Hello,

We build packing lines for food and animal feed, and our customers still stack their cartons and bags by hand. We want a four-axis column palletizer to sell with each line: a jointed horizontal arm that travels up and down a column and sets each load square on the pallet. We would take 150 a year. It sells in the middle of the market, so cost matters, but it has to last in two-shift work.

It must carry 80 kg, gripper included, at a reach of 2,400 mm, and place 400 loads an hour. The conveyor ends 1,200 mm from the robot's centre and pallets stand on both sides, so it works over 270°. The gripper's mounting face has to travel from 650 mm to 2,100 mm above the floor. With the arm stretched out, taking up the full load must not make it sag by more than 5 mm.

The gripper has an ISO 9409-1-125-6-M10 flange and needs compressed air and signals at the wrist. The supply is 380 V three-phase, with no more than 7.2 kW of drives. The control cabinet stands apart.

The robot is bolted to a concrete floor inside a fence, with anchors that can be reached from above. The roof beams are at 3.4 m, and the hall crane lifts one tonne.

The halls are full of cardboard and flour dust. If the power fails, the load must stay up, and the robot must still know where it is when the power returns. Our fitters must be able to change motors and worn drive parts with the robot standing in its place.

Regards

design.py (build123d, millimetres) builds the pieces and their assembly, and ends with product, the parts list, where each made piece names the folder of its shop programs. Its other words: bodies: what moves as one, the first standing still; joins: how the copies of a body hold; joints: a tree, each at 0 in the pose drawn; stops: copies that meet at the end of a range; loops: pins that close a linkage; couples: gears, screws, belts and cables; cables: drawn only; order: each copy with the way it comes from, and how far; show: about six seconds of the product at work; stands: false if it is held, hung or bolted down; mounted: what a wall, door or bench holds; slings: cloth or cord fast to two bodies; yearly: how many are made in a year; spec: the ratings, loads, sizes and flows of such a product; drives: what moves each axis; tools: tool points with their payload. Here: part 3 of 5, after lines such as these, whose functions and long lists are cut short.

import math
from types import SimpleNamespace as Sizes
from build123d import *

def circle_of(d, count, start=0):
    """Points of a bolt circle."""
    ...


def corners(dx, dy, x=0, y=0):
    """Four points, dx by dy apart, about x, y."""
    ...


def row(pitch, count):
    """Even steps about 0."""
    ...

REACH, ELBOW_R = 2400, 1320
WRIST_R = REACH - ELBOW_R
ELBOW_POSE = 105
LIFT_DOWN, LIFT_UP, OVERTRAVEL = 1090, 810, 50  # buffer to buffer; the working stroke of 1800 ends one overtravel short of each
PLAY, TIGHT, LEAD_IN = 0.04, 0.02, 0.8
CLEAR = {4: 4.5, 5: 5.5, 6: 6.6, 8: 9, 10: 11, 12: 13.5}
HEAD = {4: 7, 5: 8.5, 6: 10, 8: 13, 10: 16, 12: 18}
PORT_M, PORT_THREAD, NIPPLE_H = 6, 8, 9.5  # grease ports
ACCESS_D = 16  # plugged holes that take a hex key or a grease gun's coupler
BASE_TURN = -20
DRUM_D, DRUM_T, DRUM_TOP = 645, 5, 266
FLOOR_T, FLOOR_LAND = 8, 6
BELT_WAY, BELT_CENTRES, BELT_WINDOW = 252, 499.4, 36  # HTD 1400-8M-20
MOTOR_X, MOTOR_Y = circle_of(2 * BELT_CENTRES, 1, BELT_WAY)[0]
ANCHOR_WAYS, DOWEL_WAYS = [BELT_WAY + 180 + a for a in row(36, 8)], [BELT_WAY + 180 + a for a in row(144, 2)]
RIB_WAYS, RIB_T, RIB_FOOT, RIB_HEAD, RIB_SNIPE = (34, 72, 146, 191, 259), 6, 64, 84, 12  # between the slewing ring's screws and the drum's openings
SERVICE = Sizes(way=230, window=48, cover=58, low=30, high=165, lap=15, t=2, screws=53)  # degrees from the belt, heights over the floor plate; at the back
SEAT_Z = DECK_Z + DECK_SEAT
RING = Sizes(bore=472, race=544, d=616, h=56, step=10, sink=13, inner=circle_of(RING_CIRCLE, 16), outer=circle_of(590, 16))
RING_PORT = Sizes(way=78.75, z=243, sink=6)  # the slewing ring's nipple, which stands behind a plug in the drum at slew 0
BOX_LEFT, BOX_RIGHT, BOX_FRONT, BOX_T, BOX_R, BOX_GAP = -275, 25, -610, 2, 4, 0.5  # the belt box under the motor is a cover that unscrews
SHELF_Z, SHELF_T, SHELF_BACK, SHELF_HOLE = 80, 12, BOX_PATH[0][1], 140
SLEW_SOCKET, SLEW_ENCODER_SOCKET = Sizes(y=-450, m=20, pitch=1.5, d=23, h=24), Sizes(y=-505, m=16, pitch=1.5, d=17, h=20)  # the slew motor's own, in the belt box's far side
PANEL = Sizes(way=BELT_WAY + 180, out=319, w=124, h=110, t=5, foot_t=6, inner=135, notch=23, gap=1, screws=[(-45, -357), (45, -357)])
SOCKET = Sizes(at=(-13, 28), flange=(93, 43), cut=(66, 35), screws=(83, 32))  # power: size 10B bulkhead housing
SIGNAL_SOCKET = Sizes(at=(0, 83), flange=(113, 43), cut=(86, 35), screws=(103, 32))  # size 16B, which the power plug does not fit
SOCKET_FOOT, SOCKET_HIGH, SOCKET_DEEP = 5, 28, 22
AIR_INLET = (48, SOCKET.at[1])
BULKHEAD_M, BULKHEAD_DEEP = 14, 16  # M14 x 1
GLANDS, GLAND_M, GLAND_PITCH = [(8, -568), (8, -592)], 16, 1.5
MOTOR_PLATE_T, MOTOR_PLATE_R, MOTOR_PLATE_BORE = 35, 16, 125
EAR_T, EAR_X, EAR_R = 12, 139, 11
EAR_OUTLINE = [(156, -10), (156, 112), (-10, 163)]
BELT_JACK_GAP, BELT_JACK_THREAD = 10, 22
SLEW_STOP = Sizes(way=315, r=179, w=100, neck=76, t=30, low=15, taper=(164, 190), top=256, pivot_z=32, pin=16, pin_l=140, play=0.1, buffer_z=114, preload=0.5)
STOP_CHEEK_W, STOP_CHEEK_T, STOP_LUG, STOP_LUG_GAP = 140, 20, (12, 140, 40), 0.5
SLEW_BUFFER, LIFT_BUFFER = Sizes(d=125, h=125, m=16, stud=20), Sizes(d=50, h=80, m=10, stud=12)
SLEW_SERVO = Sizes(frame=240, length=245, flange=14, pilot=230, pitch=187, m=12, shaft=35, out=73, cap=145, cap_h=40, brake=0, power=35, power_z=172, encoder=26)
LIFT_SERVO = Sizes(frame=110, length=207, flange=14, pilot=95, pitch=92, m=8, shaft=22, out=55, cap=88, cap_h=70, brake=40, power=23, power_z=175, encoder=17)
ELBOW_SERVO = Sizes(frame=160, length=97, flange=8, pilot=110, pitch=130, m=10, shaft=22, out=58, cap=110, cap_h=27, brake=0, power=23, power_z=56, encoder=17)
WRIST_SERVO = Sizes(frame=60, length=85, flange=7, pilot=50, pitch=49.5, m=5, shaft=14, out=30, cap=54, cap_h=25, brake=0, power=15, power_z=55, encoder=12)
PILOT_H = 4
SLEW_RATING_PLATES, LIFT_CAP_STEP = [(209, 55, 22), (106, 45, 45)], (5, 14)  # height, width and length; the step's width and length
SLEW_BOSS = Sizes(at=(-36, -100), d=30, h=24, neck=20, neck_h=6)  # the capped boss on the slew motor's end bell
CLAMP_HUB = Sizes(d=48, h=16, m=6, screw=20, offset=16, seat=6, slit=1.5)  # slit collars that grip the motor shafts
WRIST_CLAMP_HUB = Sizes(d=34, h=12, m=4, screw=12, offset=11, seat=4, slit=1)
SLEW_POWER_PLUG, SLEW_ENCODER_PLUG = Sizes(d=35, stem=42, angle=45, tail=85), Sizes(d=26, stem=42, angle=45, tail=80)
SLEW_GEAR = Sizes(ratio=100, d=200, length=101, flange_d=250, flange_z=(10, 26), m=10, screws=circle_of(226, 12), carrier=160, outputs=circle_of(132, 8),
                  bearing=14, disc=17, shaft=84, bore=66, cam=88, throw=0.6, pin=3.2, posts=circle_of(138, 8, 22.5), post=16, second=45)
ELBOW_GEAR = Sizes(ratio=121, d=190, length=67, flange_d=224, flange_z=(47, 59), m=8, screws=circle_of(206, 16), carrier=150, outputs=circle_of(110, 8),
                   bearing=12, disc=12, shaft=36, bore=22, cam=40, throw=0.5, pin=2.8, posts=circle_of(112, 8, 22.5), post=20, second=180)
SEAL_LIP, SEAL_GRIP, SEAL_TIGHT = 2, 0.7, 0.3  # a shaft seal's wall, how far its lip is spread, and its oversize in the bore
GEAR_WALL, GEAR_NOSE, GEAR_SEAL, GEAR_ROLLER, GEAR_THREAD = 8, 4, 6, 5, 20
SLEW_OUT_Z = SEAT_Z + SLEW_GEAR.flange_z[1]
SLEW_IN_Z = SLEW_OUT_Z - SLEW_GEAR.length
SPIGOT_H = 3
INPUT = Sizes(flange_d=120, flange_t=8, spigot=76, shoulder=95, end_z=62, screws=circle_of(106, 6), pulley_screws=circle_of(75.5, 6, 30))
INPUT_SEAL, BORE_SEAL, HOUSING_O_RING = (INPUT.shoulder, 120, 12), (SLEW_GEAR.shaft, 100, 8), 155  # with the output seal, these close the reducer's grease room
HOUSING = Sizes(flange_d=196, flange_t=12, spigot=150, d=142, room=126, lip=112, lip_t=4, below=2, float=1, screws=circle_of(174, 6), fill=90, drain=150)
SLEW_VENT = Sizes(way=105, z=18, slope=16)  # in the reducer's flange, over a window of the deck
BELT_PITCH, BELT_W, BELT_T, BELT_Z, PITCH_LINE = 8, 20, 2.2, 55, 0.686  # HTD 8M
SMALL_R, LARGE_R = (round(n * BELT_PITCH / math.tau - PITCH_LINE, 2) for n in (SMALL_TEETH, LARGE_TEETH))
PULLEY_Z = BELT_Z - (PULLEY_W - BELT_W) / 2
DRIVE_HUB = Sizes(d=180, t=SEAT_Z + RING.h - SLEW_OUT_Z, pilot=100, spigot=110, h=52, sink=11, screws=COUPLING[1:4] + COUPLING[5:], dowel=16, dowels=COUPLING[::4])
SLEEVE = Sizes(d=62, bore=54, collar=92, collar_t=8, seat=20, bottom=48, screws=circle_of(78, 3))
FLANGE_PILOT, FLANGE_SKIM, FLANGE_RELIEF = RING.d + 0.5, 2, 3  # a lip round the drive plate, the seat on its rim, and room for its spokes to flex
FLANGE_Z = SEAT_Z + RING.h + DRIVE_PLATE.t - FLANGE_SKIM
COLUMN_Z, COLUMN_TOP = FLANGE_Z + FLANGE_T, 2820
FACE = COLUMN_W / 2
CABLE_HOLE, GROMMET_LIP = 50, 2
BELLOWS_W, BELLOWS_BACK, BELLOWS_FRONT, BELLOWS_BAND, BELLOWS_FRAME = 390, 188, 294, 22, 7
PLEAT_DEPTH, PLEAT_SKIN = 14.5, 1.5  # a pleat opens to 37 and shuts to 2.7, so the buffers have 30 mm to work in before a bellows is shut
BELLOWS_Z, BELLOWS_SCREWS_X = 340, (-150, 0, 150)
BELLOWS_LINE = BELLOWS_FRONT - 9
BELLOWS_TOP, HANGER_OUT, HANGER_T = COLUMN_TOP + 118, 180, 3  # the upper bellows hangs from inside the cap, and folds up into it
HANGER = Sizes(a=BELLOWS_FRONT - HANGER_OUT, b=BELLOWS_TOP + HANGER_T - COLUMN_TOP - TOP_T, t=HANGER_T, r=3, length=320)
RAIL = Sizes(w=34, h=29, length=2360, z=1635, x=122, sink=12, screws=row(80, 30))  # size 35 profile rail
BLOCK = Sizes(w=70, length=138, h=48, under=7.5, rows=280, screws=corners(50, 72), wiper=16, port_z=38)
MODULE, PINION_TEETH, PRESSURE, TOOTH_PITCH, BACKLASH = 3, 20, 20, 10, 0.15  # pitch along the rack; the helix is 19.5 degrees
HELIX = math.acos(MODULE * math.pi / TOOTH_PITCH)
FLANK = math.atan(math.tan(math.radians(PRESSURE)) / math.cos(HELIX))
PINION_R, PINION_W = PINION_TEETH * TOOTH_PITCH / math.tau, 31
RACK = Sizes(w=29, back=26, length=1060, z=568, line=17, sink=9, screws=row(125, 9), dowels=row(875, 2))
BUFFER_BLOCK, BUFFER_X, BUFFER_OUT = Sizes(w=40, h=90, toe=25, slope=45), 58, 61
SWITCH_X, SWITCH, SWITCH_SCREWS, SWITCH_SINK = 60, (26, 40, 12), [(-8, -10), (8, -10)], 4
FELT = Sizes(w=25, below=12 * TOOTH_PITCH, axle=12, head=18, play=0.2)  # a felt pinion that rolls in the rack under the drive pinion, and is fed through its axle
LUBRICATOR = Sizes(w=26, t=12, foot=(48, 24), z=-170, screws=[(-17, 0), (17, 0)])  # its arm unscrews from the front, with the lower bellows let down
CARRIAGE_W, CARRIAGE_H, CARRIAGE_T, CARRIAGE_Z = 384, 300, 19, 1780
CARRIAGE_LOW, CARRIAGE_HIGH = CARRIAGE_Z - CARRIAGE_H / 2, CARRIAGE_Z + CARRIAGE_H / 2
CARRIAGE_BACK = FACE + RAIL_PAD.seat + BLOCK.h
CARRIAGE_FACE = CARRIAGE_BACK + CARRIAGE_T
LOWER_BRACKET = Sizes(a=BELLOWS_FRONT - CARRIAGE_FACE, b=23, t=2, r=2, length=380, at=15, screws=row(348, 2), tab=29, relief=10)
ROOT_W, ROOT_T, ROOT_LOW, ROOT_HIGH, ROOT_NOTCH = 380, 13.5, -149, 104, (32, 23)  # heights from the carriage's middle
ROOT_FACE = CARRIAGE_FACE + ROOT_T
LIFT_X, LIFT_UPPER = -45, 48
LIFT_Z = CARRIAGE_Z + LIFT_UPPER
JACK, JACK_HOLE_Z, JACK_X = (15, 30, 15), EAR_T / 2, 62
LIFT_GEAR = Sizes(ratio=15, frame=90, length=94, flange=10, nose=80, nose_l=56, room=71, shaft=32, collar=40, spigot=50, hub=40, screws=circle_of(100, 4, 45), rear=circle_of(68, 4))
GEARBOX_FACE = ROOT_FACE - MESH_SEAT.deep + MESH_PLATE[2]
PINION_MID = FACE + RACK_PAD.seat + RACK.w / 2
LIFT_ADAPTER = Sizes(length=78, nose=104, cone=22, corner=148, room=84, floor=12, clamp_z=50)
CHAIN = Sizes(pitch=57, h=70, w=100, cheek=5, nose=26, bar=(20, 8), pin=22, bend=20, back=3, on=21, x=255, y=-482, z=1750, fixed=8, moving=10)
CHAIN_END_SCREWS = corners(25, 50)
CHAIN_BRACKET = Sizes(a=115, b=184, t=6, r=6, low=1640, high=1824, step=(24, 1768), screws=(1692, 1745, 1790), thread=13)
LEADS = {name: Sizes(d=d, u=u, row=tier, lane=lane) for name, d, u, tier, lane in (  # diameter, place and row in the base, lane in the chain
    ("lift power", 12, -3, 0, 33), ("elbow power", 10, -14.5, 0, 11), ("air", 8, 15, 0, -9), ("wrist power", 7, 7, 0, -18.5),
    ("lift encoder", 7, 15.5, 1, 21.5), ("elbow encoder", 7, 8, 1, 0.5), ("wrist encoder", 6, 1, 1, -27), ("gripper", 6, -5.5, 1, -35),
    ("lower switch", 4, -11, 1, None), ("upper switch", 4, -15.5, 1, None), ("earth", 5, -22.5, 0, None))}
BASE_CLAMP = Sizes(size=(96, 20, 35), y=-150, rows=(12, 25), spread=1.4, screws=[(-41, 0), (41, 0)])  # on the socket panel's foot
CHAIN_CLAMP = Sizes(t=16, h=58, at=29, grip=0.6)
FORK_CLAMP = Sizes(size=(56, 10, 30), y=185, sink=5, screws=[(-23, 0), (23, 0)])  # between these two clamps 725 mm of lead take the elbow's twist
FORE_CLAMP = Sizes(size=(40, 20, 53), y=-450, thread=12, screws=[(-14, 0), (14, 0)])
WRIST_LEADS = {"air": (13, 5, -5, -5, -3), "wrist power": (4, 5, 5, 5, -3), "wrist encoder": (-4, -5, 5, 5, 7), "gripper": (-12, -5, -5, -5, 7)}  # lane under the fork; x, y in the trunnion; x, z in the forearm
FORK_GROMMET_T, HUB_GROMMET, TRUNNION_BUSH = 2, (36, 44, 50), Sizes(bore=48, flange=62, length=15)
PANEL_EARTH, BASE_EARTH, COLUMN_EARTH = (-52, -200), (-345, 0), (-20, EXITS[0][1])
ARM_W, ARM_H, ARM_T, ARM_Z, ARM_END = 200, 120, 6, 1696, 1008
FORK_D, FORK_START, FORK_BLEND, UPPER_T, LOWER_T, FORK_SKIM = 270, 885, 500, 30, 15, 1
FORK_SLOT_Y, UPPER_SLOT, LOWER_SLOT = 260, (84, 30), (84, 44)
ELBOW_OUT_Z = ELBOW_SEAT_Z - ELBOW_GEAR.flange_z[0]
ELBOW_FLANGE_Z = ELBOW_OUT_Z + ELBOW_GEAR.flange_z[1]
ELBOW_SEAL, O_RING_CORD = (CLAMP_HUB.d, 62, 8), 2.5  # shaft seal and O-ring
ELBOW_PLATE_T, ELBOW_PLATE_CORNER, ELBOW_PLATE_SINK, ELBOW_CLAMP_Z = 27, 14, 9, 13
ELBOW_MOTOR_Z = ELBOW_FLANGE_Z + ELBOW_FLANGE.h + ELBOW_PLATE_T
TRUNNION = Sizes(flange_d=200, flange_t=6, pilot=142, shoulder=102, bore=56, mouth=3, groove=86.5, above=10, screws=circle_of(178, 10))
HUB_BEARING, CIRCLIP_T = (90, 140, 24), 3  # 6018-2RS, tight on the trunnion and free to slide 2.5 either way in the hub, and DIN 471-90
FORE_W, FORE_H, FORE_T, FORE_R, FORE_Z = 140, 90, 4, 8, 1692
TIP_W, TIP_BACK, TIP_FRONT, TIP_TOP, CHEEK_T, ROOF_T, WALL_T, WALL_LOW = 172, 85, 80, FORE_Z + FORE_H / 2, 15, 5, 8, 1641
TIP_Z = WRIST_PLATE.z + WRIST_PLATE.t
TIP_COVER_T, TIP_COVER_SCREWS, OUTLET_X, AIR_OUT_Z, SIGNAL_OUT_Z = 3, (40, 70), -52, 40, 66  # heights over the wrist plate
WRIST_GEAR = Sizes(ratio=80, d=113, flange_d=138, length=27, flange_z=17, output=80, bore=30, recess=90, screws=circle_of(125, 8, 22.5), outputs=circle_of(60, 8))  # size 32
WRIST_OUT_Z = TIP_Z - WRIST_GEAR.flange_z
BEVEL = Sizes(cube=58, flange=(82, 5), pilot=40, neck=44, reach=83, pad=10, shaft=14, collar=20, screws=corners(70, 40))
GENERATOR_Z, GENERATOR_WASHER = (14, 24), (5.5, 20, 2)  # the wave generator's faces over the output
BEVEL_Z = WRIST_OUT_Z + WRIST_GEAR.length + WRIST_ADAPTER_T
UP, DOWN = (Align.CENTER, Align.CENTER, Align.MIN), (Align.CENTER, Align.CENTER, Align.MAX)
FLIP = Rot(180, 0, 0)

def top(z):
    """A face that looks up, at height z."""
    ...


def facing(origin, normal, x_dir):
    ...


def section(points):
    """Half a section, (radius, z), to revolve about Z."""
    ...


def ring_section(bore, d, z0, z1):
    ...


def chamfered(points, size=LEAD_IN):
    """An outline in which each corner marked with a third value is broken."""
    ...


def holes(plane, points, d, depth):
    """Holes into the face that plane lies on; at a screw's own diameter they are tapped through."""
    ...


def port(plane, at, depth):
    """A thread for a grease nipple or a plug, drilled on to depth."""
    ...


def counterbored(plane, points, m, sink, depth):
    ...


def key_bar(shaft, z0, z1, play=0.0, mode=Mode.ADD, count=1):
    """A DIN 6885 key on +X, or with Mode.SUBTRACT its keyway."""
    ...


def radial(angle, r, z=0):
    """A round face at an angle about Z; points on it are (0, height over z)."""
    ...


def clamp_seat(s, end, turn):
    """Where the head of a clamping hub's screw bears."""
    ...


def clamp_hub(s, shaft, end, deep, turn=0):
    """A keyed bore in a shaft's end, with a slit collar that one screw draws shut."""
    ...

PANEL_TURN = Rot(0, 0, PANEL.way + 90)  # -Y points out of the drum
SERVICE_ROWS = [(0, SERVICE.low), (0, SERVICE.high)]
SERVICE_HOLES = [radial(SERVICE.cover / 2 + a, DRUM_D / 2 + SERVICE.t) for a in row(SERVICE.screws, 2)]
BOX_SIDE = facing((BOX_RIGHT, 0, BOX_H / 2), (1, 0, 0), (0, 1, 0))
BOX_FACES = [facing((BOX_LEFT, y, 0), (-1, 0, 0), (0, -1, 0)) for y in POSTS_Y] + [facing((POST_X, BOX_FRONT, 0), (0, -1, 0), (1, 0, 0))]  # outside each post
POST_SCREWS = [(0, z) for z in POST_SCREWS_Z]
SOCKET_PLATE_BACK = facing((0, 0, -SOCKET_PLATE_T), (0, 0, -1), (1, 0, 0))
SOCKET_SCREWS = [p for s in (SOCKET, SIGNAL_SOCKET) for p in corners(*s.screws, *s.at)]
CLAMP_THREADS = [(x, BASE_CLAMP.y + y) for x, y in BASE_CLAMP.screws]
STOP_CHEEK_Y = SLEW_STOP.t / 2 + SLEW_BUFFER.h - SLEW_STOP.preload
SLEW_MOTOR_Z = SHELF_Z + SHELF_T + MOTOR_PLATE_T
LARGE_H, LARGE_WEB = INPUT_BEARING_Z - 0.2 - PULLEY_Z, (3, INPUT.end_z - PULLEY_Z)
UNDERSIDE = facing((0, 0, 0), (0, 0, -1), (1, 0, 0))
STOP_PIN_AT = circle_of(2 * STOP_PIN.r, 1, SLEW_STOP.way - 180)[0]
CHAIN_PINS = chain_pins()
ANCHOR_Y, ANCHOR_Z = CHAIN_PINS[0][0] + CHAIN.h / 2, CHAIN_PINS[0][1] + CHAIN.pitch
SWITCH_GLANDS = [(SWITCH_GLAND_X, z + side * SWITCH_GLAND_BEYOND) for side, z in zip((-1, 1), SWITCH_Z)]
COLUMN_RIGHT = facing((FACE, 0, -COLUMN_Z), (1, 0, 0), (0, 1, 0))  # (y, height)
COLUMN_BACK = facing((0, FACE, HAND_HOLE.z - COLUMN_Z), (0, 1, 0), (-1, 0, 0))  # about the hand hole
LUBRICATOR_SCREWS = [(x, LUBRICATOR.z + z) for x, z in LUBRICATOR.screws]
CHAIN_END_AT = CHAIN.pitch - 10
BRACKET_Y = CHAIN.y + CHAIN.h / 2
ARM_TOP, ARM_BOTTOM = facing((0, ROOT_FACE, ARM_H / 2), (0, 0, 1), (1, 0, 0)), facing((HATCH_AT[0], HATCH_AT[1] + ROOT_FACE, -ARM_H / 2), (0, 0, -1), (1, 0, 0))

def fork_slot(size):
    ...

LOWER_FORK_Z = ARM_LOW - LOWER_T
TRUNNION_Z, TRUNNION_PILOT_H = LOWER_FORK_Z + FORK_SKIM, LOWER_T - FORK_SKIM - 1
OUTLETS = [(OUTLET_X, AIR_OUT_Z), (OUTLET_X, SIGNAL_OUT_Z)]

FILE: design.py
def make_base_clamp():
    """Takes the harness's pull and twist off the sockets; its three layers are drawn as one."""
    s = BASE_CLAMP
    with BuildPart() as clamp:
        Box(*s.size, align=UP)
        for lead in LEADS.values():
            holes(facing((0, -s.size[1] / 2, 0), (0, -1, 0), (1, 0, 0)), [(s.spread * lead.u, s.rows[lead.row])], lead.d, s.size[1])
        holes(top(s.size[2]), s.screws, CLEAR[5], s.size[2])
    return clamp.part

def under_the_fork(v):
    """The height at which a lead runs to the trunnion."""
    return TRUNNION_Z - TRUNNION.flange_t - 13 - 5 * (v < 0)


def lead_eyes(length, eyes):
    """Holes along Y for the wrist's leads, at (x, z)."""
    for name, eye in zip(WRIST_LEADS, eyes):
        holes(facing((0, -length / 2, 0), (0, -1, 0), (1, 0, 0)), [eye], LEADS[name].d, length)


def make_fork_clamp():
    """Hangs under z = 0; its layers are drawn as one."""
    s = FORK_CLAMP
    with BuildPart() as clamp:
        Box(*s.size, align=DOWN)
        lead_eyes(s.size[1], [(lane, under_the_fork(v) - LOWER_FORK_Z) for lane, _, v, _, _ in WRIST_LEADS.values()])
        holes(top(0), s.screws, CLEAR[5], s.size[2])
        holes(UNDERSIDE.offset(s.size[2]), s.screws, HEAD[5] + 0.5, s.sink)
    return clamp.part


def make_forearm_clamp():
    """Closed on the leads, pushed in with them, and screwed under the tube's top wall at z = 0; its layers are drawn as one."""
    s = FORE_CLAMP
    with BuildPart() as clamp:
        Box(*s.size, align=DOWN)
        lead_eyes(s.size[1], [(x, z - FORE_H / 2 + FORE_T) for *_, x, z in WRIST_LEADS.values()])
        holes(top(0), s.screws, 5, s.thread)
    return clamp.part


def make_chain_clamp():
    """A slit rubber insert that is squeezed between the cheeks of a chain end, and so grips the leads."""
    s = CHAIN_CLAMP
    with BuildPart() as clamp:
        Box(s.t, s.h, CHAIN.w - 4 * CHAIN.cheek + s.grip)
        for lead in LEADS.values():
            if lead.lane is not None:
                holes(facing((s.t / 2, 0, 0), (1, 0, 0), (0, 0, -1)), [(lead.lane, 0)], lead.d, s.t)
    return clamp.part


def make_gland():
    with BuildPart() as gland:
        revolve(section([(5, -8), (GLAND_M / 2, -8), (GLAND_M / 2, 0), (7.6, 0), (7.6, 5.5), (10.6, 5.5), (10.6, 19), (7.6, 25), (5, 25)]), Axis.Z)
        with BuildSketch():
            RegularPolygon(9.5, 6, major_radius=False)
            Circle(5, mode=Mode.SUBTRACT)
        extrude(amount=3.5)
    return gland.part


def make_bulkhead(nose_d, nose_l, m=BULKHEAD_M):
    """A fitting that screws into a wall: push-in for air, or a round socket."""
    with BuildPart() as fitting:
        revolve(section([(0, -BULKHEAD_DEEP), (m / 2 - 1, -BULKHEAD_DEEP), (m / 2 - 1, -8), (m / 2, -7), (m / 2, 0), (nose_d / 2, 0), (nose_d / 2, nose_l), (0, nose_l)]), Axis.Z)
        with BuildSketch():
            RegularPolygon(max(m + 3, nose_d + 1) / 2, 6, major_radius=False)
        extrude(amount=5)
        holes(top(nose_l), [(0, 0)], m / 2 + 1, nose_l + BULKHEAD_DEEP)
    return fitting.part


def make_socket(s):
    with BuildPart() as socket:
        Box(*s.flange, SOCKET_FOOT, align=UP)
        with BuildSketch():
            RectangleRounded(s.screws[0] - 10, s.flange[1], 4)
        extrude(amount=SOCKET_HIGH)
        with Locations((0, 0, SOCKET_HIGH)):
            Box(*s.cut, 10, align=DOWN, mode=Mode.SUBTRACT)
        Box(s.cut[0] - 2, s.cut[1] - 2, SOCKET_DEEP, align=DOWN)
        holes(top(SOCKET_FOOT), corners(*s.screws), CLEAR[4], SOCKET_FOOT)
    return socket.part


def make_grommet(bore, groove, d, wall):
    """The wall's outside is z = 0."""
    with BuildPart() as grommet:
        revolve(ring_section(bore, d, -wall - GROMMET_LIP, GROMMET_LIP), Axis.Z)
        revolve(ring_section(groove, d + 2, -wall, 0), Axis.Z, mode=Mode.SUBTRACT)
    return grommet.part


def make_fork_grommet():
    """Edge strip, laid round the lower fork's slot."""
    slot = lambda more: fork_slot([size + 2 * more for size in LOWER_SLOT])
    with BuildPart() as grommet:
        extrude(slot(0), LOWER_T)
        for z in (-GROMMET_LIP, LOWER_T):
            extrude(Pos(0, 0, z) * slot(3), GROMMET_LIP)
        extrude(slot(-FORK_GROMMET_T), 2 * LOWER_T, both=True, mode=Mode.SUBTRACT)
    return grommet.part


def make_trunnion_bush():
    """Lines a mouth of the trunnion, whose end is z = 0."""
    s, r = TRUNNION_BUSH, (TRUNNION.bore + SEAL_TIGHT) / 2
    with BuildPart() as bush:
        revolve(section(chamfered([(s.bore / 2, -s.length, 1), (r, -s.length, 1), (r, 0), (s.flange / 2, 0), (s.flange / 2, GROMMET_LIP), (s.bore / 2, GROMMET_LIP, 4)])), Axis.Z)
    return bush.part


def make_shaft_seal(shaft, d, h):
    """DIN 3760; the lip is drawn as moulded, and the shaft spreads it."""
    r, lip = (d + SEAL_TIGHT) / 2, shaft / 2 - SEAL_GRIP
    with BuildPart() as seal:
        revolve(section([(r, 0), (r, h), (r - SEAL_LIP, h), (r - SEAL_LIP, SEAL_LIP), (lip + SEAL_LIP + 1, SEAL_LIP), (lip + SEAL_LIP, h - 1), (lip + 1, h - 1), (lip, h - 2), (lip, h - 3), (lip + 1.5, 0)]), Axis.Z)
    return seal.part


def make_buffer(s):
    with BuildPart() as buffer:
        revolve(section(chamfered([(0, -s.stud), (s.m / 2, -s.stud, 1), (s.m / 2, 0), (s.d / 2, 0), (s.d / 2, s.h, 3), (0, s.h)])), Axis.Z)
    return buffer.part


def make_limit_switch():
    with BuildPart() as switch:
        Box(*SWITCH, align=UP)
        holes(top(SWITCH[2]), SWITCH_SCREWS, CLEAR[4], SWITCH[2])
        holes(top(SWITCH[2]), SWITCH_SCREWS, 8, SWITCH_SINK)
    return switch.part


FELT_AT = (LIFT_X, LIFT_UPPER - FELT.below)


def make_lubricator():
    """The felt pinion's arm and axle, behind the carriage plate at z = 0; the oil way from nipple to axle is not drawn."""
    s, foot, eye = LUBRICATOR, Vector(0, LUBRICATOR.z), Vector(FELT_AT)
    axle = CARRIAGE_BACK - PINION_MID + FELT.w / 2 + FELT.play
    with BuildPart() as arm:
        with BuildSketch():
            with Locations(foot):
                RectangleRounded(*s.foot, 4)
            SlotCenterPoint((foot + eye) / 2, eye, s.w)
        extrude(amount=-s.t)
        with Locations(eye):
            Cylinder(FELT.head / 2, axle - FELT.w - 2 * FELT.play, align=DOWN)
            Cylinder((FELT.axle - FELT.play) / 2, axle, align=DOWN)
            with Locations((0, 0, -axle)):
                Cylinder(FELT.head / 2, 2, align=DOWN)
        holes(top(0), LUBRICATOR_SCREWS, 5, s.t)
        holes(top(0), [foot], PORT_M, PORT_THREAD)
    return arm.part


def make_lubricator_felt():
    with BuildPart() as felt:
        add(helical_teeth(FELT.w))
        holes(top(FELT.w / 2), [(0, 0)], FELT.axle, FELT.w)
    return felt.part


# ================================================================ bought: bearings, guides, rack, belt
def race_section(bore, d, z0, z1, outer, mid=None, pitch=None):
    """One ring of a rolling bearing; the rolling elements are drawn as a rib on the inner ring."""
    r, z, rib = (pitch or (bore + d) / 2) / 2, mid or (z0 + z1) / 2, (d - bore) / 12
    if outer:
        return section(chamfered([(d / 2, z0, 1), (d / 2, z1, 1), (r + 0.3, z1), (r + 0.3, z + rib), (r + 0.3 + rib, z), (r + 0.3, z - rib), (r + 0.3, z0)]))
    return section(chamfered([(bore / 2, z0, 1), (r, z0), (r, z - rib), (r + rib, z), (r, z + rib), (r, z1), (bore / 2, z1, 1)]))


def make_bearing_ring(size, outer):
    with BuildPart() as ring:
        revolve(race_section(size[0], size[1], 0, size[2], outer), Axis.Z)
    return ring.part


RING_NIPPLE = radial(RING_PORT.way, RING.d / 2 - RING_PORT.sink, RING_PORT.z - SEAT_Z)


def make_slewing_ring(outer):
    s = RING
    with BuildPart() as ring:
        revolve(race_section(s.bore, s.d, s.step * outer, s.h - s.step * (not outer), outer, s.h / 2, s.race), Axis.Z)
        if outer:
            holes(top(s.h), s.outer, 12, 28)
            holes(RING_NIPPLE.offset(RING_PORT.sink), [(0, 0)], ACCESS_D, RING_PORT.sink)
            port(RING_NIPPLE, (0, 0), (s.d - s.race) / 2 - RING_PORT.sink)
        else:
            counterbored(top(s.h - s.step), s.inner, 12, s.sink, s.h)
    return ring.part


def make_circlip():
    with BuildPart() as clip:
        revolve(ring_section(TRUNNION.groove, TRUNNION.groove + 14, 0, CIRCLIP_T), Axis.Z, 345)
    return clip.part


def make_o_ring(bore):
    with BuildPart() as ring:
        Torus((bore + O_RING_CORD) / 2, O_RING_CORD / 2)
    return ring.part


def rail_section(play=0.0):
    half = [(RAIL.w / 2, 0), (RAIL.w / 2, 10), (RAIL.w / 2 - 5, 14), (RAIL.w / 2 - 5, 17), (RAIL.w / 2, 22), (RAIL.w / 2, RAIL.h - 3), (RAIL.w / 2 - 3, RAIL.h)]
    with BuildSketch(Plane.XZ) as rail:
        Polygon(*half, *[(-x, z) for x, z in reversed(half)], align=None)
        if play:
            offset(amount=play, kind=Kind.INTERSECTION)
    return rail.sketch


def make_rail():
    with BuildPart() as rail:
        extrude(rail_section(), RAIL.length / 2, both=True)
        holes(top(RAIL.h), [(0, y) for y in RAIL.screws], CLEAR[8], RAIL.h)
        holes(top(RAIL.h), [(0, y) for y in RAIL.screws], 14, RAIL.sink)
    return rail.part


BLOCK_PORTS = [facing((BLOCK.w / 2 - 1, y, BLOCK.port_z), (1, 0, 0), (0, 1, 0)) for y in row(BLOCK.length - BLOCK.wiper, 2)]  # in the side of each end cap


def make_guide_block():
    s = BLOCK
    with BuildPart() as block:
        with Locations((0, 0, s.under)):
            Box(s.w, s.length - 2 * s.wiper, s.h - s.under, align=UP)
            Box(s.w - 2, s.length, s.h - s.under - 1, align=UP)
        extrude(rail_section(PLAY), s.length / 2, both=True, mode=Mode.SUBTRACT)
        holes(top(s.h), s.screws, 8, 12)
        for side in BLOCK_PORTS:
            holes(side, [(0, 0)], PORT_M, PORT_THREAD)
    return block.part


def make_rack():
    """The pitch line is x = 0, and the teeth point to -X."""
    s, lean, half = RACK, math.tan(HELIX), TOOTH_PITCH / 4 - BACKLASH / 2
    tooth = [(x, side * (half + x * math.tan(FLANK))) for side, x in ((-1, 1.25 * MODULE), (-1, -MODULE), (1, -MODULE), (1, 1.25 * MODULE))]
    line = [(x, y + (k + 0.5) * TOOTH_PITCH - lean * s.w / 2) for k in range(-2, s.length // TOOTH_PITCH + 2) for x, y in tooth]
    with BuildPart() as rack:
        with BuildSketch():
            Polygon((s.back + 1, line[-1][1]), *reversed(line), (s.back + 1, line[0][1]), align=None)
        extrude(amount=s.w / math.cos(HELIX), dir=(0, math.sin(HELIX), math.cos(HELIX)))
        with Locations((s.back, 0)):
            Box(2 * s.back, s.length, s.w, align=(Align.MAX, Align.MIN, Align.MIN), mode=Mode.INTERSECT)
        counterbored(top(s.w), [(s.line, s.length / 2 + y) for y in s.screws], 8, s.sink, s.w)
        holes(top(s.w), [(s.line, s.length / 2 + y) for y in s.dowels], 8, s.w)
    return rack.part


def helical_teeth(width):
    """A pinion's blank with its teeth, about z = 0."""
    base = PINION_R * math.cos(FLANK)
    involute = lambda a: math.tan(a) - a
    half = lambda r: math.degrees((TOOTH_PITCH / 4 - BACKLASH / 2) / PINION_R + involute(FLANK) - involute(math.acos(min(base / r, 1))))
    spot = lambda r, a: circle_of(2 * r, 1, a)[0]
    root, radii, step = PINION_R - 1.25 * MODULE, (base, PINION_R, PINION_R + MODULE), 360 / PINION_TEETH
    twist = math.degrees(width * math.tan(HELIX) / PINION_R)
    with BuildSketch(top(-width / 2)) as teeth:
        with BuildLine():
            for a in (k * step - twist / 2 for k in range(PINION_TEETH)):
                for side in (-1, 1):
                    ThreePointArc(*[spot(r, a + side * half(r)) for r in radii])
                Line(*[spot(radii[2], a + side * half(radii[2])) for side in (-1, 1)])
                Polyline(*[spot(r, a + b) for r, b in ((base, half(base)), (root, half(base)), (root, step - half(base)), (base, step - half(base)))])
        make_face()
    return Solid.extrude_linear_with_rotation(teeth.sketch.face(), (0, 0, 0), (0, 0, width), twist)


def make_pinion():
    with BuildPart() as pinion:
        add(helical_teeth(PINION_W))
        holes(top(PINION_W / 2), [(0, 0)], LIFT_GEAR.shaft, PINION_W)
        key_bar(LIFT_GEAR.shaft, -PINION_W / 2, PINION_W / 2, mode=Mode.SUBTRACT, count=2)
    return pinion.part


def belt_outline(out):
    """The hull of both pulleys, the large one at the origin and the small one on +X."""
    a = math.degrees(math.acos((LARGE_R - SMALL_R) / BELT_CENTRES))
    large = [circle_of(2 * (LARGE_R + out), 1, b)[0] for b in (a, 180, -a)]
    small = [(BELT_CENTRES + x, y) for x, y in (circle_of(2 * (SMALL_R + out), 1, b)[0] for b in (-a, 0, a))]
    with BuildSketch() as hull:
        with BuildLine():
            ThreePointArc(*large)
            Line(large[2], small[0])
            ThreePointArc(*small)
            Line(small[2], large[0])
        make_face()
    return hull.sketch


def make_belt():
    with BuildPart() as belt:
        extrude(belt_outline(BELT_T), BELT_W, dir=(0, 0, 1))
        extrude(belt_outline(0.02), BELT_W, dir=(0, 0, 1), mode=Mode.SUBTRACT)
    return belt.part


# ================================================================ bought: servos and their plugs
def servo_bearing(s):
    bore = s.shaft + 6
    return bore, round(1.8 * bore), round(0.4 * bore)


def servo_room(s):
    """Diameter, front and back of the room for stator and brake."""
    return round(0.76 * s.frame), servo_bearing(s)[2] + 2, s.length - servo_bearing(s)[2] - 2


def servo_half(s):
    return round(0.485 * s.frame)


def power_socket(s):
    return facing((0, -servo_half(s) - round(0.35 * s.power), s.power_z), (0, -1, 0), (1, 0, 0))


def encoder_socket(s):
    return facing((0, -s.cap / 2 - 3, s.length + s.cap_h / 2), (0, -1, 0), (1, 0, 0))


def socket_on(plane, d, side, back):
    with Locations(plane):
        Box(side, side, back, align=DOWN)
        Cylinder(d / 2, d / 2, align=UP)


def make_servo_case(s):
    half, channel, rib, bell = servo_half(s), s.pitch / 2 - HEAD[s.m] / 2 - 2.5, s.frame / 50, round(0.14 * s.frame)
    journal, seat_d, _ = servo_bearing(s)
    room, front, back = servo_room(s)
    with BuildPart() as case:
        with BuildSketch():
            RectangleRounded(s.frame, s.frame, s.frame / 15)
        extrude(amount=s.flange)
        with BuildSketch():
            Rectangle(2 * half, 2 * half)
            with GridLocations(2 * channel + s.frame, 2 * channel + s.frame, 2, 2):
                RectangleRounded(s.frame, s.frame, HEAD[s.m] / 2, mode=Mode.SUBTRACT)
            chamfer(vertices().filter_by(lambda v: max(abs(v.X), abs(v.Y)) > half - 0.01), rib)
        extrude(amount=s.length)
        with BuildSketch(top(s.flange + rib)), PolarLocations(half, 4), Locations(*[(0, side * f * channel) for side in (-1, 1) for f in (0.56, 0.78)]):
            Rectangle(rib, rib)
        extrude(amount=s.length - bell - s.flange - rib, mode=Mode.SUBTRACT)
        with BuildSketch(top(s.length - bell)):
            Rectangle(s.frame, s.frame)
            Rectangle(2 * half - rib, 2 * half - rib, mode=Mode.SUBTRACT)
        extrude(amount=rib / 2, mode=Mode.SUBTRACT)
        with Locations(top(s.length)), PolarLocations(half - 3 * rib, 4), Locations((0, channel - 3 * rib), (0, 3 * rib - channel)):
            Cylinder(1.3 * rib, rib, align=UP)
        revolve(section(chamfered([(0, -PILOT_H), ((s.pilot - PLAY) / 2, -PILOT_H, 1), ((s.pilot - PLAY) / 2, 0), (0, 0)])), Axis.Z)
        socket_on(power_socket(s), s.power, 1.3 * s.power, 0.35 * s.power + 2)
        for z, w, length in SLEW_RATING_PLATES if s is SLEW_SERVO else []:
            with Locations((0, -half - 0.6, z)):
                Box(w, rib, length, align=(Align.CENTER, Align.MIN, Align.CENTER))
        if s is SLEW_SERVO:
            with Locations((*SLEW_BOSS.at, s.length)):
                Cylinder(SLEW_BOSS.neck / 2, SLEW_BOSS.neck_h, align=UP)
                with Locations((0, 0, SLEW_BOSS.neck_h)):
                    Cylinder(SLEW_BOSS.d / 2, SLEW_BOSS.h - SLEW_BOSS.neck_h, align=UP)
            fillet(edges().group_by(Axis.Z)[-1], SLEW_BOSS.d / 4)
        holes(top(s.flange), corners(s.pitch, s.pitch), CLEAR[s.m], s.flange)
        holes(top(s.length), [(0, 0)], journal + 1, s.length + PILOT_H)
        holes(top(s.length - 2), [(0, 0)], seat_d, s.length - 4)
        holes(top(back), [(0, 0)], room, back - front)
    return case.part


def make_servo_stator(s):
    room, front, back = servo_room(s)
    with BuildPart() as stator:
        revolve(ring_section(0.6 * room + 1.5, room, front + 4, back - 4 - s.brake), Axis.Z)
    return stator.part


def make_servo_brake(s):
    room, _, back = servo_room(s)
    with BuildPart() as brake:
        revolve(ring_section(servo_bearing(s)[0] + 0.5, room, back - s.brake, back - 2), Axis.Z)
    return brake.part


def make_servo_rotor(s, centre_hole=0):
    room, front, back = servo_room(s)
    with BuildPart() as rotor:
        revolve(section(chamfered([(0, -s.out), (s.shaft / 2, -s.out, 1), (s.shaft / 2, 0), (0, 0)])), Axis.Z)
        revolve(ring_section(0, servo_bearing(s)[0] - PLAY, -PILOT_H - 1, s.length - 1), Axis.Z)
        revolve(ring_section(0, 0.6 * room, front + 8, back - 8 - s.brake), Axis.Z)
        Cylinder(4.5, s.length + 12, align=UP)
        key_bar(s.shaft, 3 - s.out, -10, PLAY)
        if centre_hole:
            holes(UNDERSIDE.offset(s.out), [(0, 0)], centre_hole, 28)
    return rotor.part


def make_servo_encoder(s):
    end, r = s.length + s.cap_h, s.cap / 2
    step, back = LIFT_CAP_STEP if s is LIFT_SERVO else (0, 0)
    rim = [(r, end - back, 2), (r - step, end - back)] if step else []
    with BuildPart() as encoder:
        revolve(section(chamfered([(4.75, s.length), (r, s.length), *rim, (r - step, end, s.cap / 25), (0, end), (0, s.length + 14), (4.75, s.length + 14)])), Axis.Z)
        revolve(ring_section(0.6 * s.cap, s.cap - 8, s.length, end - back - 6), Axis.Z, mode=Mode.SUBTRACT)
        socket_on(encoder_socket(s), s.encoder, 1.2 * s.encoder, 6)
        with Locations(top(end)):
            Box(0.36 * s.cap, 0.56 * s.cap, 0.6, align=UP)
    return encoder.part


def plug_tail(p):
    """The end of the plug's tail; the cable leaves along its Z."""
    return Pos(0, 0, p.stem) * Rot(0, p.angle, 0) * Pos(0, 0, p.tail)


def make_plug(p):
    """An angled round plug; its coupling nut screws onto the motor's socket. The slew motor's two grip their cables in a saddle with two screws."""
    r = p.d / 2
    with BuildPart() as plug:
        revolve(section(chamfered([(r, 0), (1.25 * r, 0, r / 10), (1.25 * r, 0.5 * r), (1.15 * r, 0.6 * r), (1.25 * r, 0.7 * r), (1.25 * r, 1.3 * r, r / 10), (0.9 * r, 1.3 * r), (0.9 * r, p.stem), (0, p.stem), (0, r), (r, r)])), Axis.Z)
        with Locations((0, 0, p.stem)):
            Sphere(0.98 * r, rotation=(90, 0, 30))
        with Locations(plug_tail(p)):
            Cone(0.86 * r, 0.55 * r, p.tail, align=DOWN)
            Cylinder(0.75 * r, 0.2 * p.tail, align=DOWN)
            if p in (SLEW_POWER_PLUG, SLEW_ENCODER_PLUG):
                with Locations((0, 0, -0.1 * p.tail)):
                    Box(0.6 * r, 2.4 * r, 0.6 * r)
                    with Locations((0, -0.97 * r), (0, 0.97 * r)):
                        Cylinder(0.2 * r, r, rotation=(0, 90, 0))
    return plug.part


# ================================================================ bought: reducers
def gear_levels(g):
    """Heights of the first main bearing, the two discs and the second main bearing."""
    first = GEAR_NOSE + GEAR_SEAL
    return first, first + g.bearing + 1, first + g.bearing + g.disc + 2, first + g.bearing + 2 * g.disc + 3


def pin_radius(g):
    return g.d / 2 - GEAR_WALL


O_RING_AT, O_RING_GROOVE = ELBOW_GEAR.flange_z[1] + 4, 2
SLEW_VENT_FACE = radial(-SLEW_VENT.way, SLEW_GEAR.flange_d / 2, SLEW_VENT.z)
BORE_SEAL_Z = gear_levels(SLEW_GEAR)[1] - 1 - BORE_SEAL[2]
ELBOW_SHAFT_END = ELBOW_MOTOR_Z - ELBOW_PLATE_T + ELBOW_CLAMP_Z + CLAMP_HUB.h / 2 - ELBOW_OUT_Z


def make_cycloid_case(g):
    """With its ring of pins, one more than the ratio."""
    _, disc, _, second = gear_levels(g)
    with BuildPart() as case:
        revolve(section(chamfered([(pin_radius(g), GEAR_NOSE), ((g.d - PLAY) / 2, GEAR_NOSE, 1), ((g.d - PLAY) / 2, g.length, 1), (pin_radius(g), g.length)])), Axis.Z)
        revolve(ring_section(g.d - 2, g.flange_d, *g.flange_z), Axis.Z)
        holes(top(g.flange_z[1]), g.screws, CLEAR[g.m], g.flange_z[1] - g.flange_z[0])
        with Locations(top(disc)), PolarLocations(pin_radius(g), g.ratio + 1):
            Cylinder(g.pin / 2, second - disc - 1, align=UP)
        if g is SLEW_GEAR:
            revolve(ring_section(INPUT.flange_d + 1, g.d - 4, g.length - 20, g.length), Axis.Z)
            holes(top(g.length), [(0, 0)], HOUSING.spigot, SPIGOT_H + 1)
            holes(top(g.length), HOUSING.screws, 8, 16)
            revolve(ring_section(HOUSING_O_RING - 1, HOUSING_O_RING + 6, g.length - O_RING_GROOVE, g.length), Axis.Z, mode=Mode.SUBTRACT)
            holes(SLEW_VENT_FACE, [(0, 0)], PORT_M, PORT_THREAD)
            holes(Plane(SLEW_VENT_FACE.offset(2 - PORT_THREAD).location * Rot(SLEW_VENT.slope, 0, 0)), [(0, 0)], 3, 30)
        else:
            revolve(ring_section(g.d - 4, g.d + 1, O_RING_AT - 1.7, O_RING_AT + 1.7), Axis.Z, mode=Mode.SUBTRACT)
    return case.part


def make_cycloid_carrier(g):
    """Two flanges, joined by posts that pass through the discs."""
    _, disc, _, second = gear_levels(g)
    with BuildPart() as carrier:
        revolve(section(chamfered([(0, 0), ((g.carrier - PLAY) / 2, 0, 1), ((g.carrier - PLAY) / 2, disc - 1), (0, disc - 1)])), Axis.Z)
        revolve(ring_section(0, g.carrier - PLAY, second, second + g.bearing), Axis.Z)
        revolve(ring_section(g.carrier - 16, g.carrier + 8, second + g.bearing, second + g.bearing + 1.5), Axis.Z)
        with Locations(top(disc - 1)), Locations(*g.posts):
            Cylinder(g.post / 2, second - disc + 1, align=UP)
        holes(top(g.length), [(0, 0)], g.shaft + 0.1, g.length - 9.5)
        holes(UNDERSIDE, g.outputs, 10, GEAR_THREAD)
        if g is SLEW_GEAR:
            holes(UNDERSIDE, [(0, 0)], g.bore, disc)
            holes(UNDERSIDE, [(0, 0)], DRIVE_HUB.pilot, SPIGOT_H + 1)
            holes(top(disc - 1), [(0, 0)], BORE_SEAL[1], BORE_SEAL[2])
    return carrier.part


def make_cycloid_disc(g):
    """As many lobes as the ratio; the bore holds the eccentric's roller bearing."""
    pins, big = g.ratio + 1, pin_radius(g)

    def lobe(part):
        t = math.tau * part / g.ratio
        centre = Vector(big * math.cos(t) - g.throw * math.cos(pins * t), big * math.sin(t) - g.throw * math.sin(pins * t))
        normal = Vector(big * math.cos(t) - g.throw * pins * math.cos(pins * t), big * math.sin(t) - g.throw * pins * math.sin(pins * t))
        return centre - normal.normalized() * (g.pin / 2 + 0.2)

    rim = Wire([Edge.make_three_point_arc(*[lobe(k + part) for part in arc]) for k in range(g.ratio) for arc in ((-0.125, 0, 0.125), (0.125, 0.5, 0.875))])
    bores = [Wire.make_circle(g.cam / 2 + GEAR_ROLLER), *[Pos(*post) * Wire.make_circle(g.post / 2 + g.throw + 0.15) for post in g.posts]]
    with BuildPart() as disc:
        extrude(Face(rim, bores), g.disc, dir=(0, 0, 1), clean=False)
    return disc.part


def make_cycloid_input(g):
    """The shaft with two eccentrics, half a turn apart."""
    first, *discs, second = gear_levels(g)
    end = g.length if g is SLEW_GEAR else ELBOW_SHAFT_END
    with BuildPart() as shaft:
        revolve(ring_section(0, g.shaft, first, end), Axis.Z)
        with Locations((g.throw, 0, discs[0]), (-g.throw, 0, discs[1])):
            Cylinder((g.cam - 0.1) / 2, g.disc, align=UP)
        if g is SLEW_GEAR:
            revolve(ring_section(0, INPUT.flange_d, end - 17, end), Axis.Z)
            holes(top(end), [(0, 0)], g.bore, end)
            holes(top(end), [(0, 0)], INPUT.spigot, SPIGOT_H + 1)
            holes(top(end), INPUT.screws, 6, 14)
        else:
            revolve(ring_section(0, ELBOW_SEAL[0], second + g.bearing + 1, end), Axis.Z)
            clamp_hub(CLAMP_HUB, g.bore, end, 54, 90)
    return shaft.part


GEARBOX_BEARING = (LIFT_GEAR.collar, 68, 19)  # 32008
GEARBOX_SHAFT = GEARBOX_FACE - PINION_MID + PINION_W / 2 - 0.5
GEARBOX_HUB_END = LIFT_GEAR.length + LIFT_ADAPTER.clamp_z + CLAMP_HUB.h / 2


def make_gearbox_case():
    g = LIFT_GEAR
    with BuildPart() as case:
        with BuildSketch():
            RectangleRounded(g.frame, g.frame, 5)
        extrude(amount=g.length)
        with BuildSketch(top(g.flange)), GridLocations(g.frame + 18, g.frame + 18, 2, 2):
            RectangleRounded(50, 50, 6)
        extrude(amount=g.length, mode=Mode.SUBTRACT)
        revolve(section(chamfered([(0, -g.nose_l), ((g.nose - PLAY) / 2, -g.nose_l, 1), ((g.nose - PLAY) / 2, 0), (0, 0)])), Axis.Z)
        revolve(ring_section(0, g.spigot - PLAY, g.length, g.length + 6), Axis.Z)
        holes(top(g.flange), g.screws, CLEAR[6], g.flange)
        holes(top(g.length), g.rear, 6, 12)
        holes(top(g.length + 6), [(0, 0)], g.hub + 0.1, 30)
        holes(top(g.length - 15), [(0, 0)], g.room, g.length - 27)
        holes(top(12), [(0, 0)], GEARBOX_BEARING[1], g.nose_l + 10)
        holes(top(0), [(0, 0)], g.collar + 0.5, g.nose_l)
    return case.part


def make_gearbox_output():
    """The planet carrier with its shaft."""
    g = LIFT_GEAR
    with BuildPart() as output:
        revolve(section(chamfered([(0, -GEARBOX_SHAFT), (g.shaft / 2, -GEARBOX_SHAFT, 1), (g.shaft / 2, 0), (0, 0)])), Axis.Z)
        revolve(ring_section(0, g.collar - PLAY, PINION_W - 0.5 - GEARBOX_SHAFT, 13), Axis.Z)
        revolve(ring_section(0, g.room - 5, 13, 21), Axis.Z)
        with Locations(top(21)), PolarLocations(21.5, 3):
            Cylinder(13.5, g.length - 38, align=UP)
        key_bar(g.shaft, 2 - GEARBOX_SHAFT, PINION_W - 1 - GEARBOX_SHAFT, PLAY, count=2)
        holes(UNDERSIDE.offset(GEARBOX_SHAFT), [(0, 0)], 8, 20)
    return output.part


def make_gearbox_input():
    """The sun gear, and the hub that clamps the motor's shaft."""
    g, end = LIFT_GEAR, GEARBOX_HUB_END
    with BuildPart() as sun:
        revolve(section([(0, 22), (7.5, 22), (7.5, g.length - 14), (g.hub / 2, g.length - 14), (g.hub / 2, end), (0, end)]), Axis.Z)
        clamp_hub(CLAMP_HUB, LIFT_SERVO.shaft, end, 38)
    return sun.part


BEVEL_PAD = facing((0, BEVEL.reach, BEVEL.cube / 2), (0, 1, 0), (0, 0, -1))
BEVEL_SHAFT, BEVEL_CONE = BEVEL_Z - WRIST_OUT_Z - GENERATOR_Z[0] - 0.5, (9, 16)
BEVEL_HUB_END = BEVEL.reach - 6
BEVEL_CLAMP = clamp_seat(WRIST_CLAMP_HUB, BEVEL_HUB_END - BEVEL.reach, 90)  # from the motor's face


def make_bevel_case():
    """The output looks down from z = 0; the motor sits on the pad at +Y."""
    b, s = BEVEL, WRIST_SERVO
    with BuildPart() as case:
        Box(b.cube, b.cube, b.cube, align=UP)
        Box(b.flange[0], b.cube, b.flange[1], align=UP)
        Cylinder((b.pilot - PLAY) / 2, SPIGOT_H, align=DOWN)
        with Locations(BEVEL_PAD):
            Cylinder(b.neck / 2, b.reach, align=DOWN)
            Box(s.frame, s.frame, b.pad, align=DOWN)
        with Locations((0, 0, b.cube / 2)):
            Box(b.cube - 12, b.cube - 12, b.cube - 12, mode=Mode.SUBTRACT)
        holes(BEVEL_PAD, [(0, 0)], s.pilot, PILOT_H + 0.5)
        holes(BEVEL_PAD, [(0, 0)], 24.1, b.reach)
        holes(BEVEL_PAD, [(0, 0)], WRIST_CLAMP_HUB.d + 2, b.reach - BEVEL_HUB_END + WRIST_CLAMP_HUB.h + 1)
        holes(Plane(BEVEL_PAD.location * BEVEL_CLAMP.offset(s.frame).location), [(0, 0)], HEAD[WRIST_CLAMP_HUB.m] + 2, s.frame)
        holes(BEVEL_PAD, corners(s.pitch, s.pitch), s.m, b.pad)
        holes(top(b.cube / 2), [(0, 0)], b.shaft + 0.1, b.cube)
        holes(top(b.flange[1]), b.screws, CLEAR[5], b.flange[1])
    return case.part


def bevel_section(start, end, r):
    """A mitre gear whose apex is the origin, on a shaft along +Z."""
    return section([(0, start), (start - 0.4, start), (end - 0.4, end), (end - 0.4, end + 1), (r, end + 1), (r, end + 5), (0, end + 5)])


def make_bevel_input():
    end = BEVEL_HUB_END
    with BuildPart() as shaft:
        revolve(bevel_section(*BEVEL_CONE, 12), Axis.Z)
        revolve(ring_section(0, 24, BEVEL_CONE[1] + 1, end), Axis.Z)
        clamp_hub(WRIST_CLAMP_HUB, WRIST_SERVO.shaft, end, 27, 90)
    return shaft.part


def make_bevel_output():
    end, shoulder = BEVEL.cube / 2 + BEVEL_SHAFT, BEVEL.cube / 2 + BEVEL_Z - WRIST_OUT_Z - GENERATOR_Z[1]
    with BuildPart() as shaft:
        revolve(bevel_section(*BEVEL_CONE, BEVEL.shaft / 2), Axis.Z)
        revolve(ring_section(0, BEVEL.shaft, BEVEL_CONE[1] + 1, end), Axis.Z)
        revolve(ring_section(0, BEVEL.collar, shoulder - 4, shoulder), Axis.Z)
        key_bar(BEVEL.shaft, shoulder, end - 1, PLAY)
        holes(top(end), [(0, 0)], 5, 12)
    return shaft.part


def make_wave_case():
    """Circular spline and the outer ring of the crossed-roller bearing."""
    g, r = WRIST_GEAR, WRIST_GEAR.output / 2 + 0.2
    with BuildPart() as case:
        revolve(section(chamfered([(r, 3), ((g.d - PLAY) / 2, 3, 1), ((g.d - PLAY) / 2, g.flange_z), (g.flange_d / 2, g.flange_z), (g.flange_d / 2, g.length), (g.recess / 2, g.length),
                                   (g.recess / 2, g.length - 2.5), (r, g.length - 2.5), (r, 12), (r + 4, 8), (r, 4)])), Axis.Z)
        holes(top(g.length), g.screws, CLEAR[6], g.length - g.flange_z)
    return case.part


def make_flexspline():
    """With the output ring."""
    g, r = WRIST_GEAR, (WRIST_GEAR.output - PLAY) / 2
    with BuildPart() as cup:
        revolve(section([(g.bore / 2, 0), (r, 0), (r, 4), (r + 4, 8), (r, 12), (r, g.length - 3), (r - 1, g.length - 3), (r - 1, 12), (g.bore / 2, 12)]), Axis.Z)
        holes(UNDERSIDE, g.outputs, 6, 11)
    return cup.part


def make_wave_generator():
    g = WRIST_GEAR
    with BuildPart() as cam:
        revolve(ring_section(BEVEL.shaft, g.output - 2.3, *GENERATOR_Z), Axis.Z)
        key_bar(BEVEL.shaft, *GENERATOR_Z, mode=Mode.SUBTRACT)
    return cam.part


# ================================================================ bought: bellows and cable chain
def bellows_rim(out, inside, z):
    half = [(BELLOWS_W / 2 - out, -BELLOWS_FRONT + out), (BELLOWS_W / 2 - out, -BELLOWS_BACK), (BELLOWS_W / 2 - inside, -BELLOWS_BACK), (BELLOWS_W / 2 - inside, -BELLOWS_FRONT + inside)]
    return Wire.make_polygon([(x, y, z) for x, y in half + [(-x, y) for x, y in reversed(half)]])

def make_bellows(length, pleats):
    """Open at the back. The spare pleats lie slack on the lower end frame, and are drawn as a ribbed block."""
    slack, stack, spread = pleats
    start, end = BELLOWS_FRAME + stack + 1, length - BELLOWS_FRAME
    step = (end - 1 - start) / (2 * spread)
    rims = [bellows_rim(k % 2, PLEAT_DEPTH + PLEAT_SKIN, BELLOWS_FRAME + k * stack / (2 * slack)) for k in range(2 * slack + 1)]
    rims += [bellows_rim(k % 2 * PLEAT_DEPTH, k % 2 * PLEAT_DEPTH + PLEAT_SKIN, start + k * step) for k in range(2 * spread + 1)]
    with BuildPart() as bellows:
        add(Solid.make_loft([*rims, bellows_rim(0, PLEAT_DEPTH + PLEAT_SKIN, end)], ruled=True), clean=False)
    return bellows.part


FRAME_THREADS = [(x, -BELLOWS_LINE) for x in BELLOWS_SCREWS_X]


def make_bellows_frame():
    with BuildPart() as end_frame:
        extrude(Face(bellows_rim(0, BELLOWS_BAND, 0)), BELLOWS_FRAME, dir=(0, 0, 1))
        holes(top(BELLOWS_FRAME), FRAME_THREADS, 4, BELLOWS_FRAME)
    return end_frame.part


def make_chain_link(end=0):
    """Pins along Z at x = 0 and one pitch on; +Y is the inside of the bend. end: -1 the fixed end, 1 the moving end."""
    c, half = CHAIN, CHAIN.h / 2
    stop = lambda angle: c.pitch - half * math.tan(math.radians(angle))
    with BuildSketch() as outer:
        Polygon((0, -half), (stop(c.back), -half), (c.pitch, 0), (stop(c.on), half), (0, half), align=None)
        Circle(c.nose)
        with Locations((c.pitch, 0)):
            Circle(c.nose + 0.3, mode=Mode.SUBTRACT)
        Circle(c.pin / 2 + 0.05, mode=Mode.SUBTRACT)
    with BuildSketch() as inner:
        with Locations((c.pitch / 2, 0)):
            Rectangle(c.pitch / 2, c.h)
        with Locations((c.pitch, 0)):
            Circle(c.nose)
            Circle(c.pin / 2, mode=Mode.SUBTRACT)
        Circle(c.nose + 0.3, mode=Mode.SUBTRACT)
    cheeks = [c.w / 2 - c.cheek, -c.w / 2], [c.w / 2 - 2 * c.cheek, -c.w / 2 + c.cheek + 0.2]
    with BuildPart() as link:
        for z_out, z_in in zip(*cheeks):
            extrude(Pos(0, 0, z_out) * outer.sketch, c.cheek, dir=(0, 0, 1))
            extrude(Pos(0, 0, z_in) * inner.sketch, c.cheek - 0.2, dir=(0, 0, 1))
        with Locations(*[(c.pitch / 2, side * (half - c.bar[1] / 2)) for side in (-1, 1)]):
            Box(*c.bar, c.w)
        if end:
            foot = CHAIN_END_AT if end > 0 else 0
            with Locations((foot + end * 9, 0)):
                Box(c.pitch, c.h, c.w)
            with Locations((foot, -end * 6)):
                Box(2 * c.pitch, c.h, c.w - 4 * c.cheek, mode=Mode.SUBTRACT)
            holes(facing((foot, end * (half - 6), 0), (0, -end, 0), (1, 0, 0)), CHAIN_END_SCREWS, CLEAR[6], 6)
    return link.part


# ================================================================ where the pieces stand
def level(z):
    return Pos(0, 0, z)


def front(x, out, z):
    """On the column's front: Y is up, and Z points along the arm."""
    return Pos(x, -out, z) * Rot(90, 0, 0)


def frame(origin, normal, x_dir):
    return facing(origin, normal, x_dir).location


def spots(base, points, z=0):
    """Screws at points on a face, z above it."""
    return [base * Pos(x, y, z) for x, y in points]


BASE = Rot(0, 0, BASE_TURN)
BOX = BASE * level(FLOOR_T)
SERVICE_COVER = BOX * Rot(0, 0, BELT_WAY + SERVICE.way - SERVICE.cover / 2)
SLEW_MOTOR = BASE * Pos(MOTOR_X, MOTOR_Y, SLEW_MOTOR_Z)
SLEW_REDUCER = level(SLEW_OUT_Z) * FLIP
STOP = Rot(0, 0, SLEW_STOP.way) * Pos(SLEW_STOP.r, 0)
LEVER = STOP * Rot(90, 0, 0)
PANEL_FOOT = BOX * PANEL_TURN
PANEL_FACE = PANEL_FOOT * front(0, PANEL.out, PANEL.foot_t)
SOCKET_PLATE = BOX * BOX_SIDE.location
DRIVE_PLATE_AT, STOP_PIN_ON = level(SEAT_Z + RING.h), Pos(*STOP_PIN_AT, FLANGE_Z + FLANGE_RELIEF)
BELT_JACK = SLEW_MOTOR * Pos(EAR_X, EAR_OUTLINE[0][1] - BELT_JACK_GAP - JACK[0] / 2, -MOTOR_PLATE_T) * Rot(0, 0, -90)
DRUM = BOX * Rot(0, 0, BELT_WAY)
COLUMN = level(COLUMN_Z)
CARRIAGE = front(0, CARRIAGE_BACK, CARRIAGE_Z)
ROOT = front(0, CARRIAGE_FACE, CARRIAGE_Z)
GEARBOX = front(LIFT_X, GEARBOX_FACE, LIFT_Z)
LIFT_MOTOR = GEARBOX * level(LIFT_GEAR.length + LIFT_ADAPTER.length) * Rot(0, 0, 90)
ARM = Pos(0, -ROOT_FACE, ARM_Z)
ELBOW = Pos(0, -ELBOW_R)
ELBOW_REDUCER = ELBOW * level(ELBOW_OUT_Z) * Rot(0, 0, 180)
ELBOW_MOTOR = ELBOW * level(ELBOW_MOTOR_Z) * Rot(0, 0, 180)
FOREARM = ELBOW * Rot(0, 0, ELBOW_POSE)
WRIST = FOREARM * Pos(0, -WRIST_R)
WAVE = WRIST * level(WRIST_OUT_Z)
BEVEL_BOX = WRIST * level(BEVEL_Z)
WRIST_MOTOR = BEVEL_BOX * BEVEL_PAD.location
TIP_COVER = WRIST * front(0, TIP_FRONT, TIP_Z)
TRAY_AT = frame((0, -FACE, BELLOWS_Z), (1, 0, 0), (0, -1, 0))
HANGER_AT = frame((0, -HANGER_OUT, BELLOWS_TOP + HANGER.t), (1, 0, 0), (0, -1, 0))
UPPER_BRACKET_AT = frame((0, -CARRIAGE_FACE, CARRIAGE_HIGH), (1, 0, 0), (0, -1, 0))
LOWER_BRACKET_AT = frame((0, -CARRIAGE_FACE, CARRIAGE_LOW - LOWER_BRACKET.t), (-1, 0, 0), (0, -1, 0))
ANCHOR_AT, BRACKET_AT = Pos(FACE, ANCHOR_Y, ANCHOR_Z), Pos(ROOT_W / 2, BRACKET_Y, CHAIN_BRACKET.low)
FELT_PINION, DOG_AT = front(LIFT_X, PINION_MID, LIFT_Z - FELT.below), front(SWITCH_X, CARRIAGE_BACK, CARRIAGE_Z) * FLIP
FORK_CLAMP_AT, HAND_COVER = ELBOW * Pos(0, FORK_CLAMP.y, LOWER_FORK_Z), COLUMN * COLUMN_BACK.location
ELBOW_LID, ELBOW_PLATE = ELBOW * level(ELBOW_FLANGE_Z), ELBOW * level(ELBOW_MOTOR_Z - ELBOW_PLATE_T)
HATCH_ON = ARM * ARM_BOTTOM.location
LINKS = [frame((CHAIN.x, y, z), (-1, 0, 0), (0, *circle_of(2, 1, a)[0])) for y, z, a in CHAIN_PINS]
LINK_COUNT = len(LINKS) - 1
FIXED_END = LINKS[0] * Pos(-CHAIN.pitch, 0)
LOWER_BELLOWS_L, UPPER_BELLOWS_L = CARRIAGE_LOW - LOWER_BRACKET.t - BELLOWS_Z, BELLOWS_TOP - CARRIAGE_HIGH
BUFFER_Z = CARRIAGE_LOW - LIFT_DOWN - LIFT_BUFFER.h
SERVOS = {"Slew": (SLEW_SERVO, SLEW_MOTOR), "Lift": (LIFT_SERVO, LIFT_MOTOR), "Elbow": (ELBOW_SERVO, ELBOW_MOTOR), "Wrist": (WRIST_SERVO, WRIST_MOTOR)}
CYCLOIDS = {"Slew": (SLEW_GEAR, SLEW_REDUCER), "Elbow": (ELBOW_GEAR, ELBOW_REDUCER)}


def plug_on(axis, socket, turn):
    servo, place = SERVOS[axis]
    return place * socket(servo).location * Rot(0, 0, turn)


AT = {  # the places of all pieces that have several copies, and of the plugs
    "Base rib": [Rot(0, 0, a) * Pos(DRUM_D / 2 - DRUM_T - 0.1, -RIB_T / 2, FLOOR_T) * Rot(0, 0, 180) * Rot(90, 0, 0) for a in RIB_WAYS],
    "Anchor pad": [BOX * Rot(0, 0, a) for a in ANCHOR_WAYS],
    "Shelf post": [BOX * wall.location * level(-BOX_T) for wall in BOX_FACES],
    "Belt box screw": [at for wall in BOX_FACES for at in spots(BOX * wall.location, POST_SCREWS)],
    "Stop cheek": [STOP * Rot(0, 0, turn) * Pos(0, STOP_CHEEK_Y) for turn in (0, 180)],
    "Stop lug": [STOP * Pos(x, 0) for x in row(SLEW_STOP.w + 2 * STOP_LUG_GAP + STOP_LUG[0], 2)],
    "Service screw": [at for wall in SERVICE_HOLES for at in spots(SERVICE_COVER * wall.location, SERVICE_ROWS)],
    "Panel screw": spots(PANEL_FOOT, PANEL.screws, PANEL.foot_t),
    "Clamp screw": spots(PANEL_FOOT, CLAMP_THREADS, PANEL.foot_t + BASE_CLAMP.size[2]),
    "Earth lug": [PANEL_FOOT * Pos(*PANEL_EARTH, PANEL.foot_t) * Rot(0, 0, -90),
                  *[wall * Pos(*at) * Rot(0, 0, 180) for wall, at in ((SOCKET_PLATE * SOCKET_PLATE_BACK.location, BASE_EARTH), (COLUMN * COLUMN_RIGHT.location, COLUMN_EARTH))]],
    "Sleeve screw": spots(level(SLEW_OUT_Z + DRIVE_HUB.h), SLEEVE.screws, SLEEVE.collar_t),
    "Chain clamp": [FIXED_END * Pos(-CHAIN_CLAMP.at, 0), LINKS[-1] * Pos(CHAIN_END_AT + CHAIN_CLAMP.at, 0)],
    "Socket": spots(PANEL_FACE, [SOCKET.at]),
    "Signal socket": spots(PANEL_FACE, [SIGNAL_SOCKET.at]),
    "Socket screw": spots(PANEL_FACE, SOCKET_SCREWS, SOCKET_FOOT),
    "Slew socket": spots(SOCKET_PLATE, [(SLEW_SOCKET.y, 0)]),
    "Slew encoder socket": spots(SOCKET_PLATE, [(SLEW_ENCODER_SOCKET.y, 0)]),
    "Air fitting": spots(PANEL_FACE, [AIR_INLET]) + spots(TIP_COVER, OUTLETS[:1], TIP_COVER_T),
    "Gland": spots(BASE, GLANDS, SHELF_Z + SHELF_T) + [front(x, FACE, z) for x, z in SWITCH_GLANDS],
    "Buffer block": [front(x, FACE, BUFFER_Z) for x in (-BUFFER_X, BUFFER_X)],
    "Ring screw": spots(level(SEAT_Z), RING.inner, RING.h - RING.step - RING.sink),
    "Flange screw": spots(COLUMN, RING.outer),
    "Slew reducer screw": spots(level(SLEW_OUT_Z), SLEW_GEAR.screws, -SLEW_GEAR.flange_z[0]),
    "Input shaft screw": spots(level(SLEW_IN_Z) * FLIP, INPUT.screws, INPUT.flange_t),
    "Housing screw": spots(level(SLEW_IN_Z) * FLIP, HOUSING.screws, HOUSING.flange_t),
    "Pulley screw": spots(level(PULLEY_Z + LARGE_WEB[0]) * FLIP, INPUT.pulley_screws),
    "Drive hub screw": spots(level(SLEW_OUT_Z), SLEW_GEAR.outputs, DRIVE_HUB.t - DRIVE_HUB.sink),
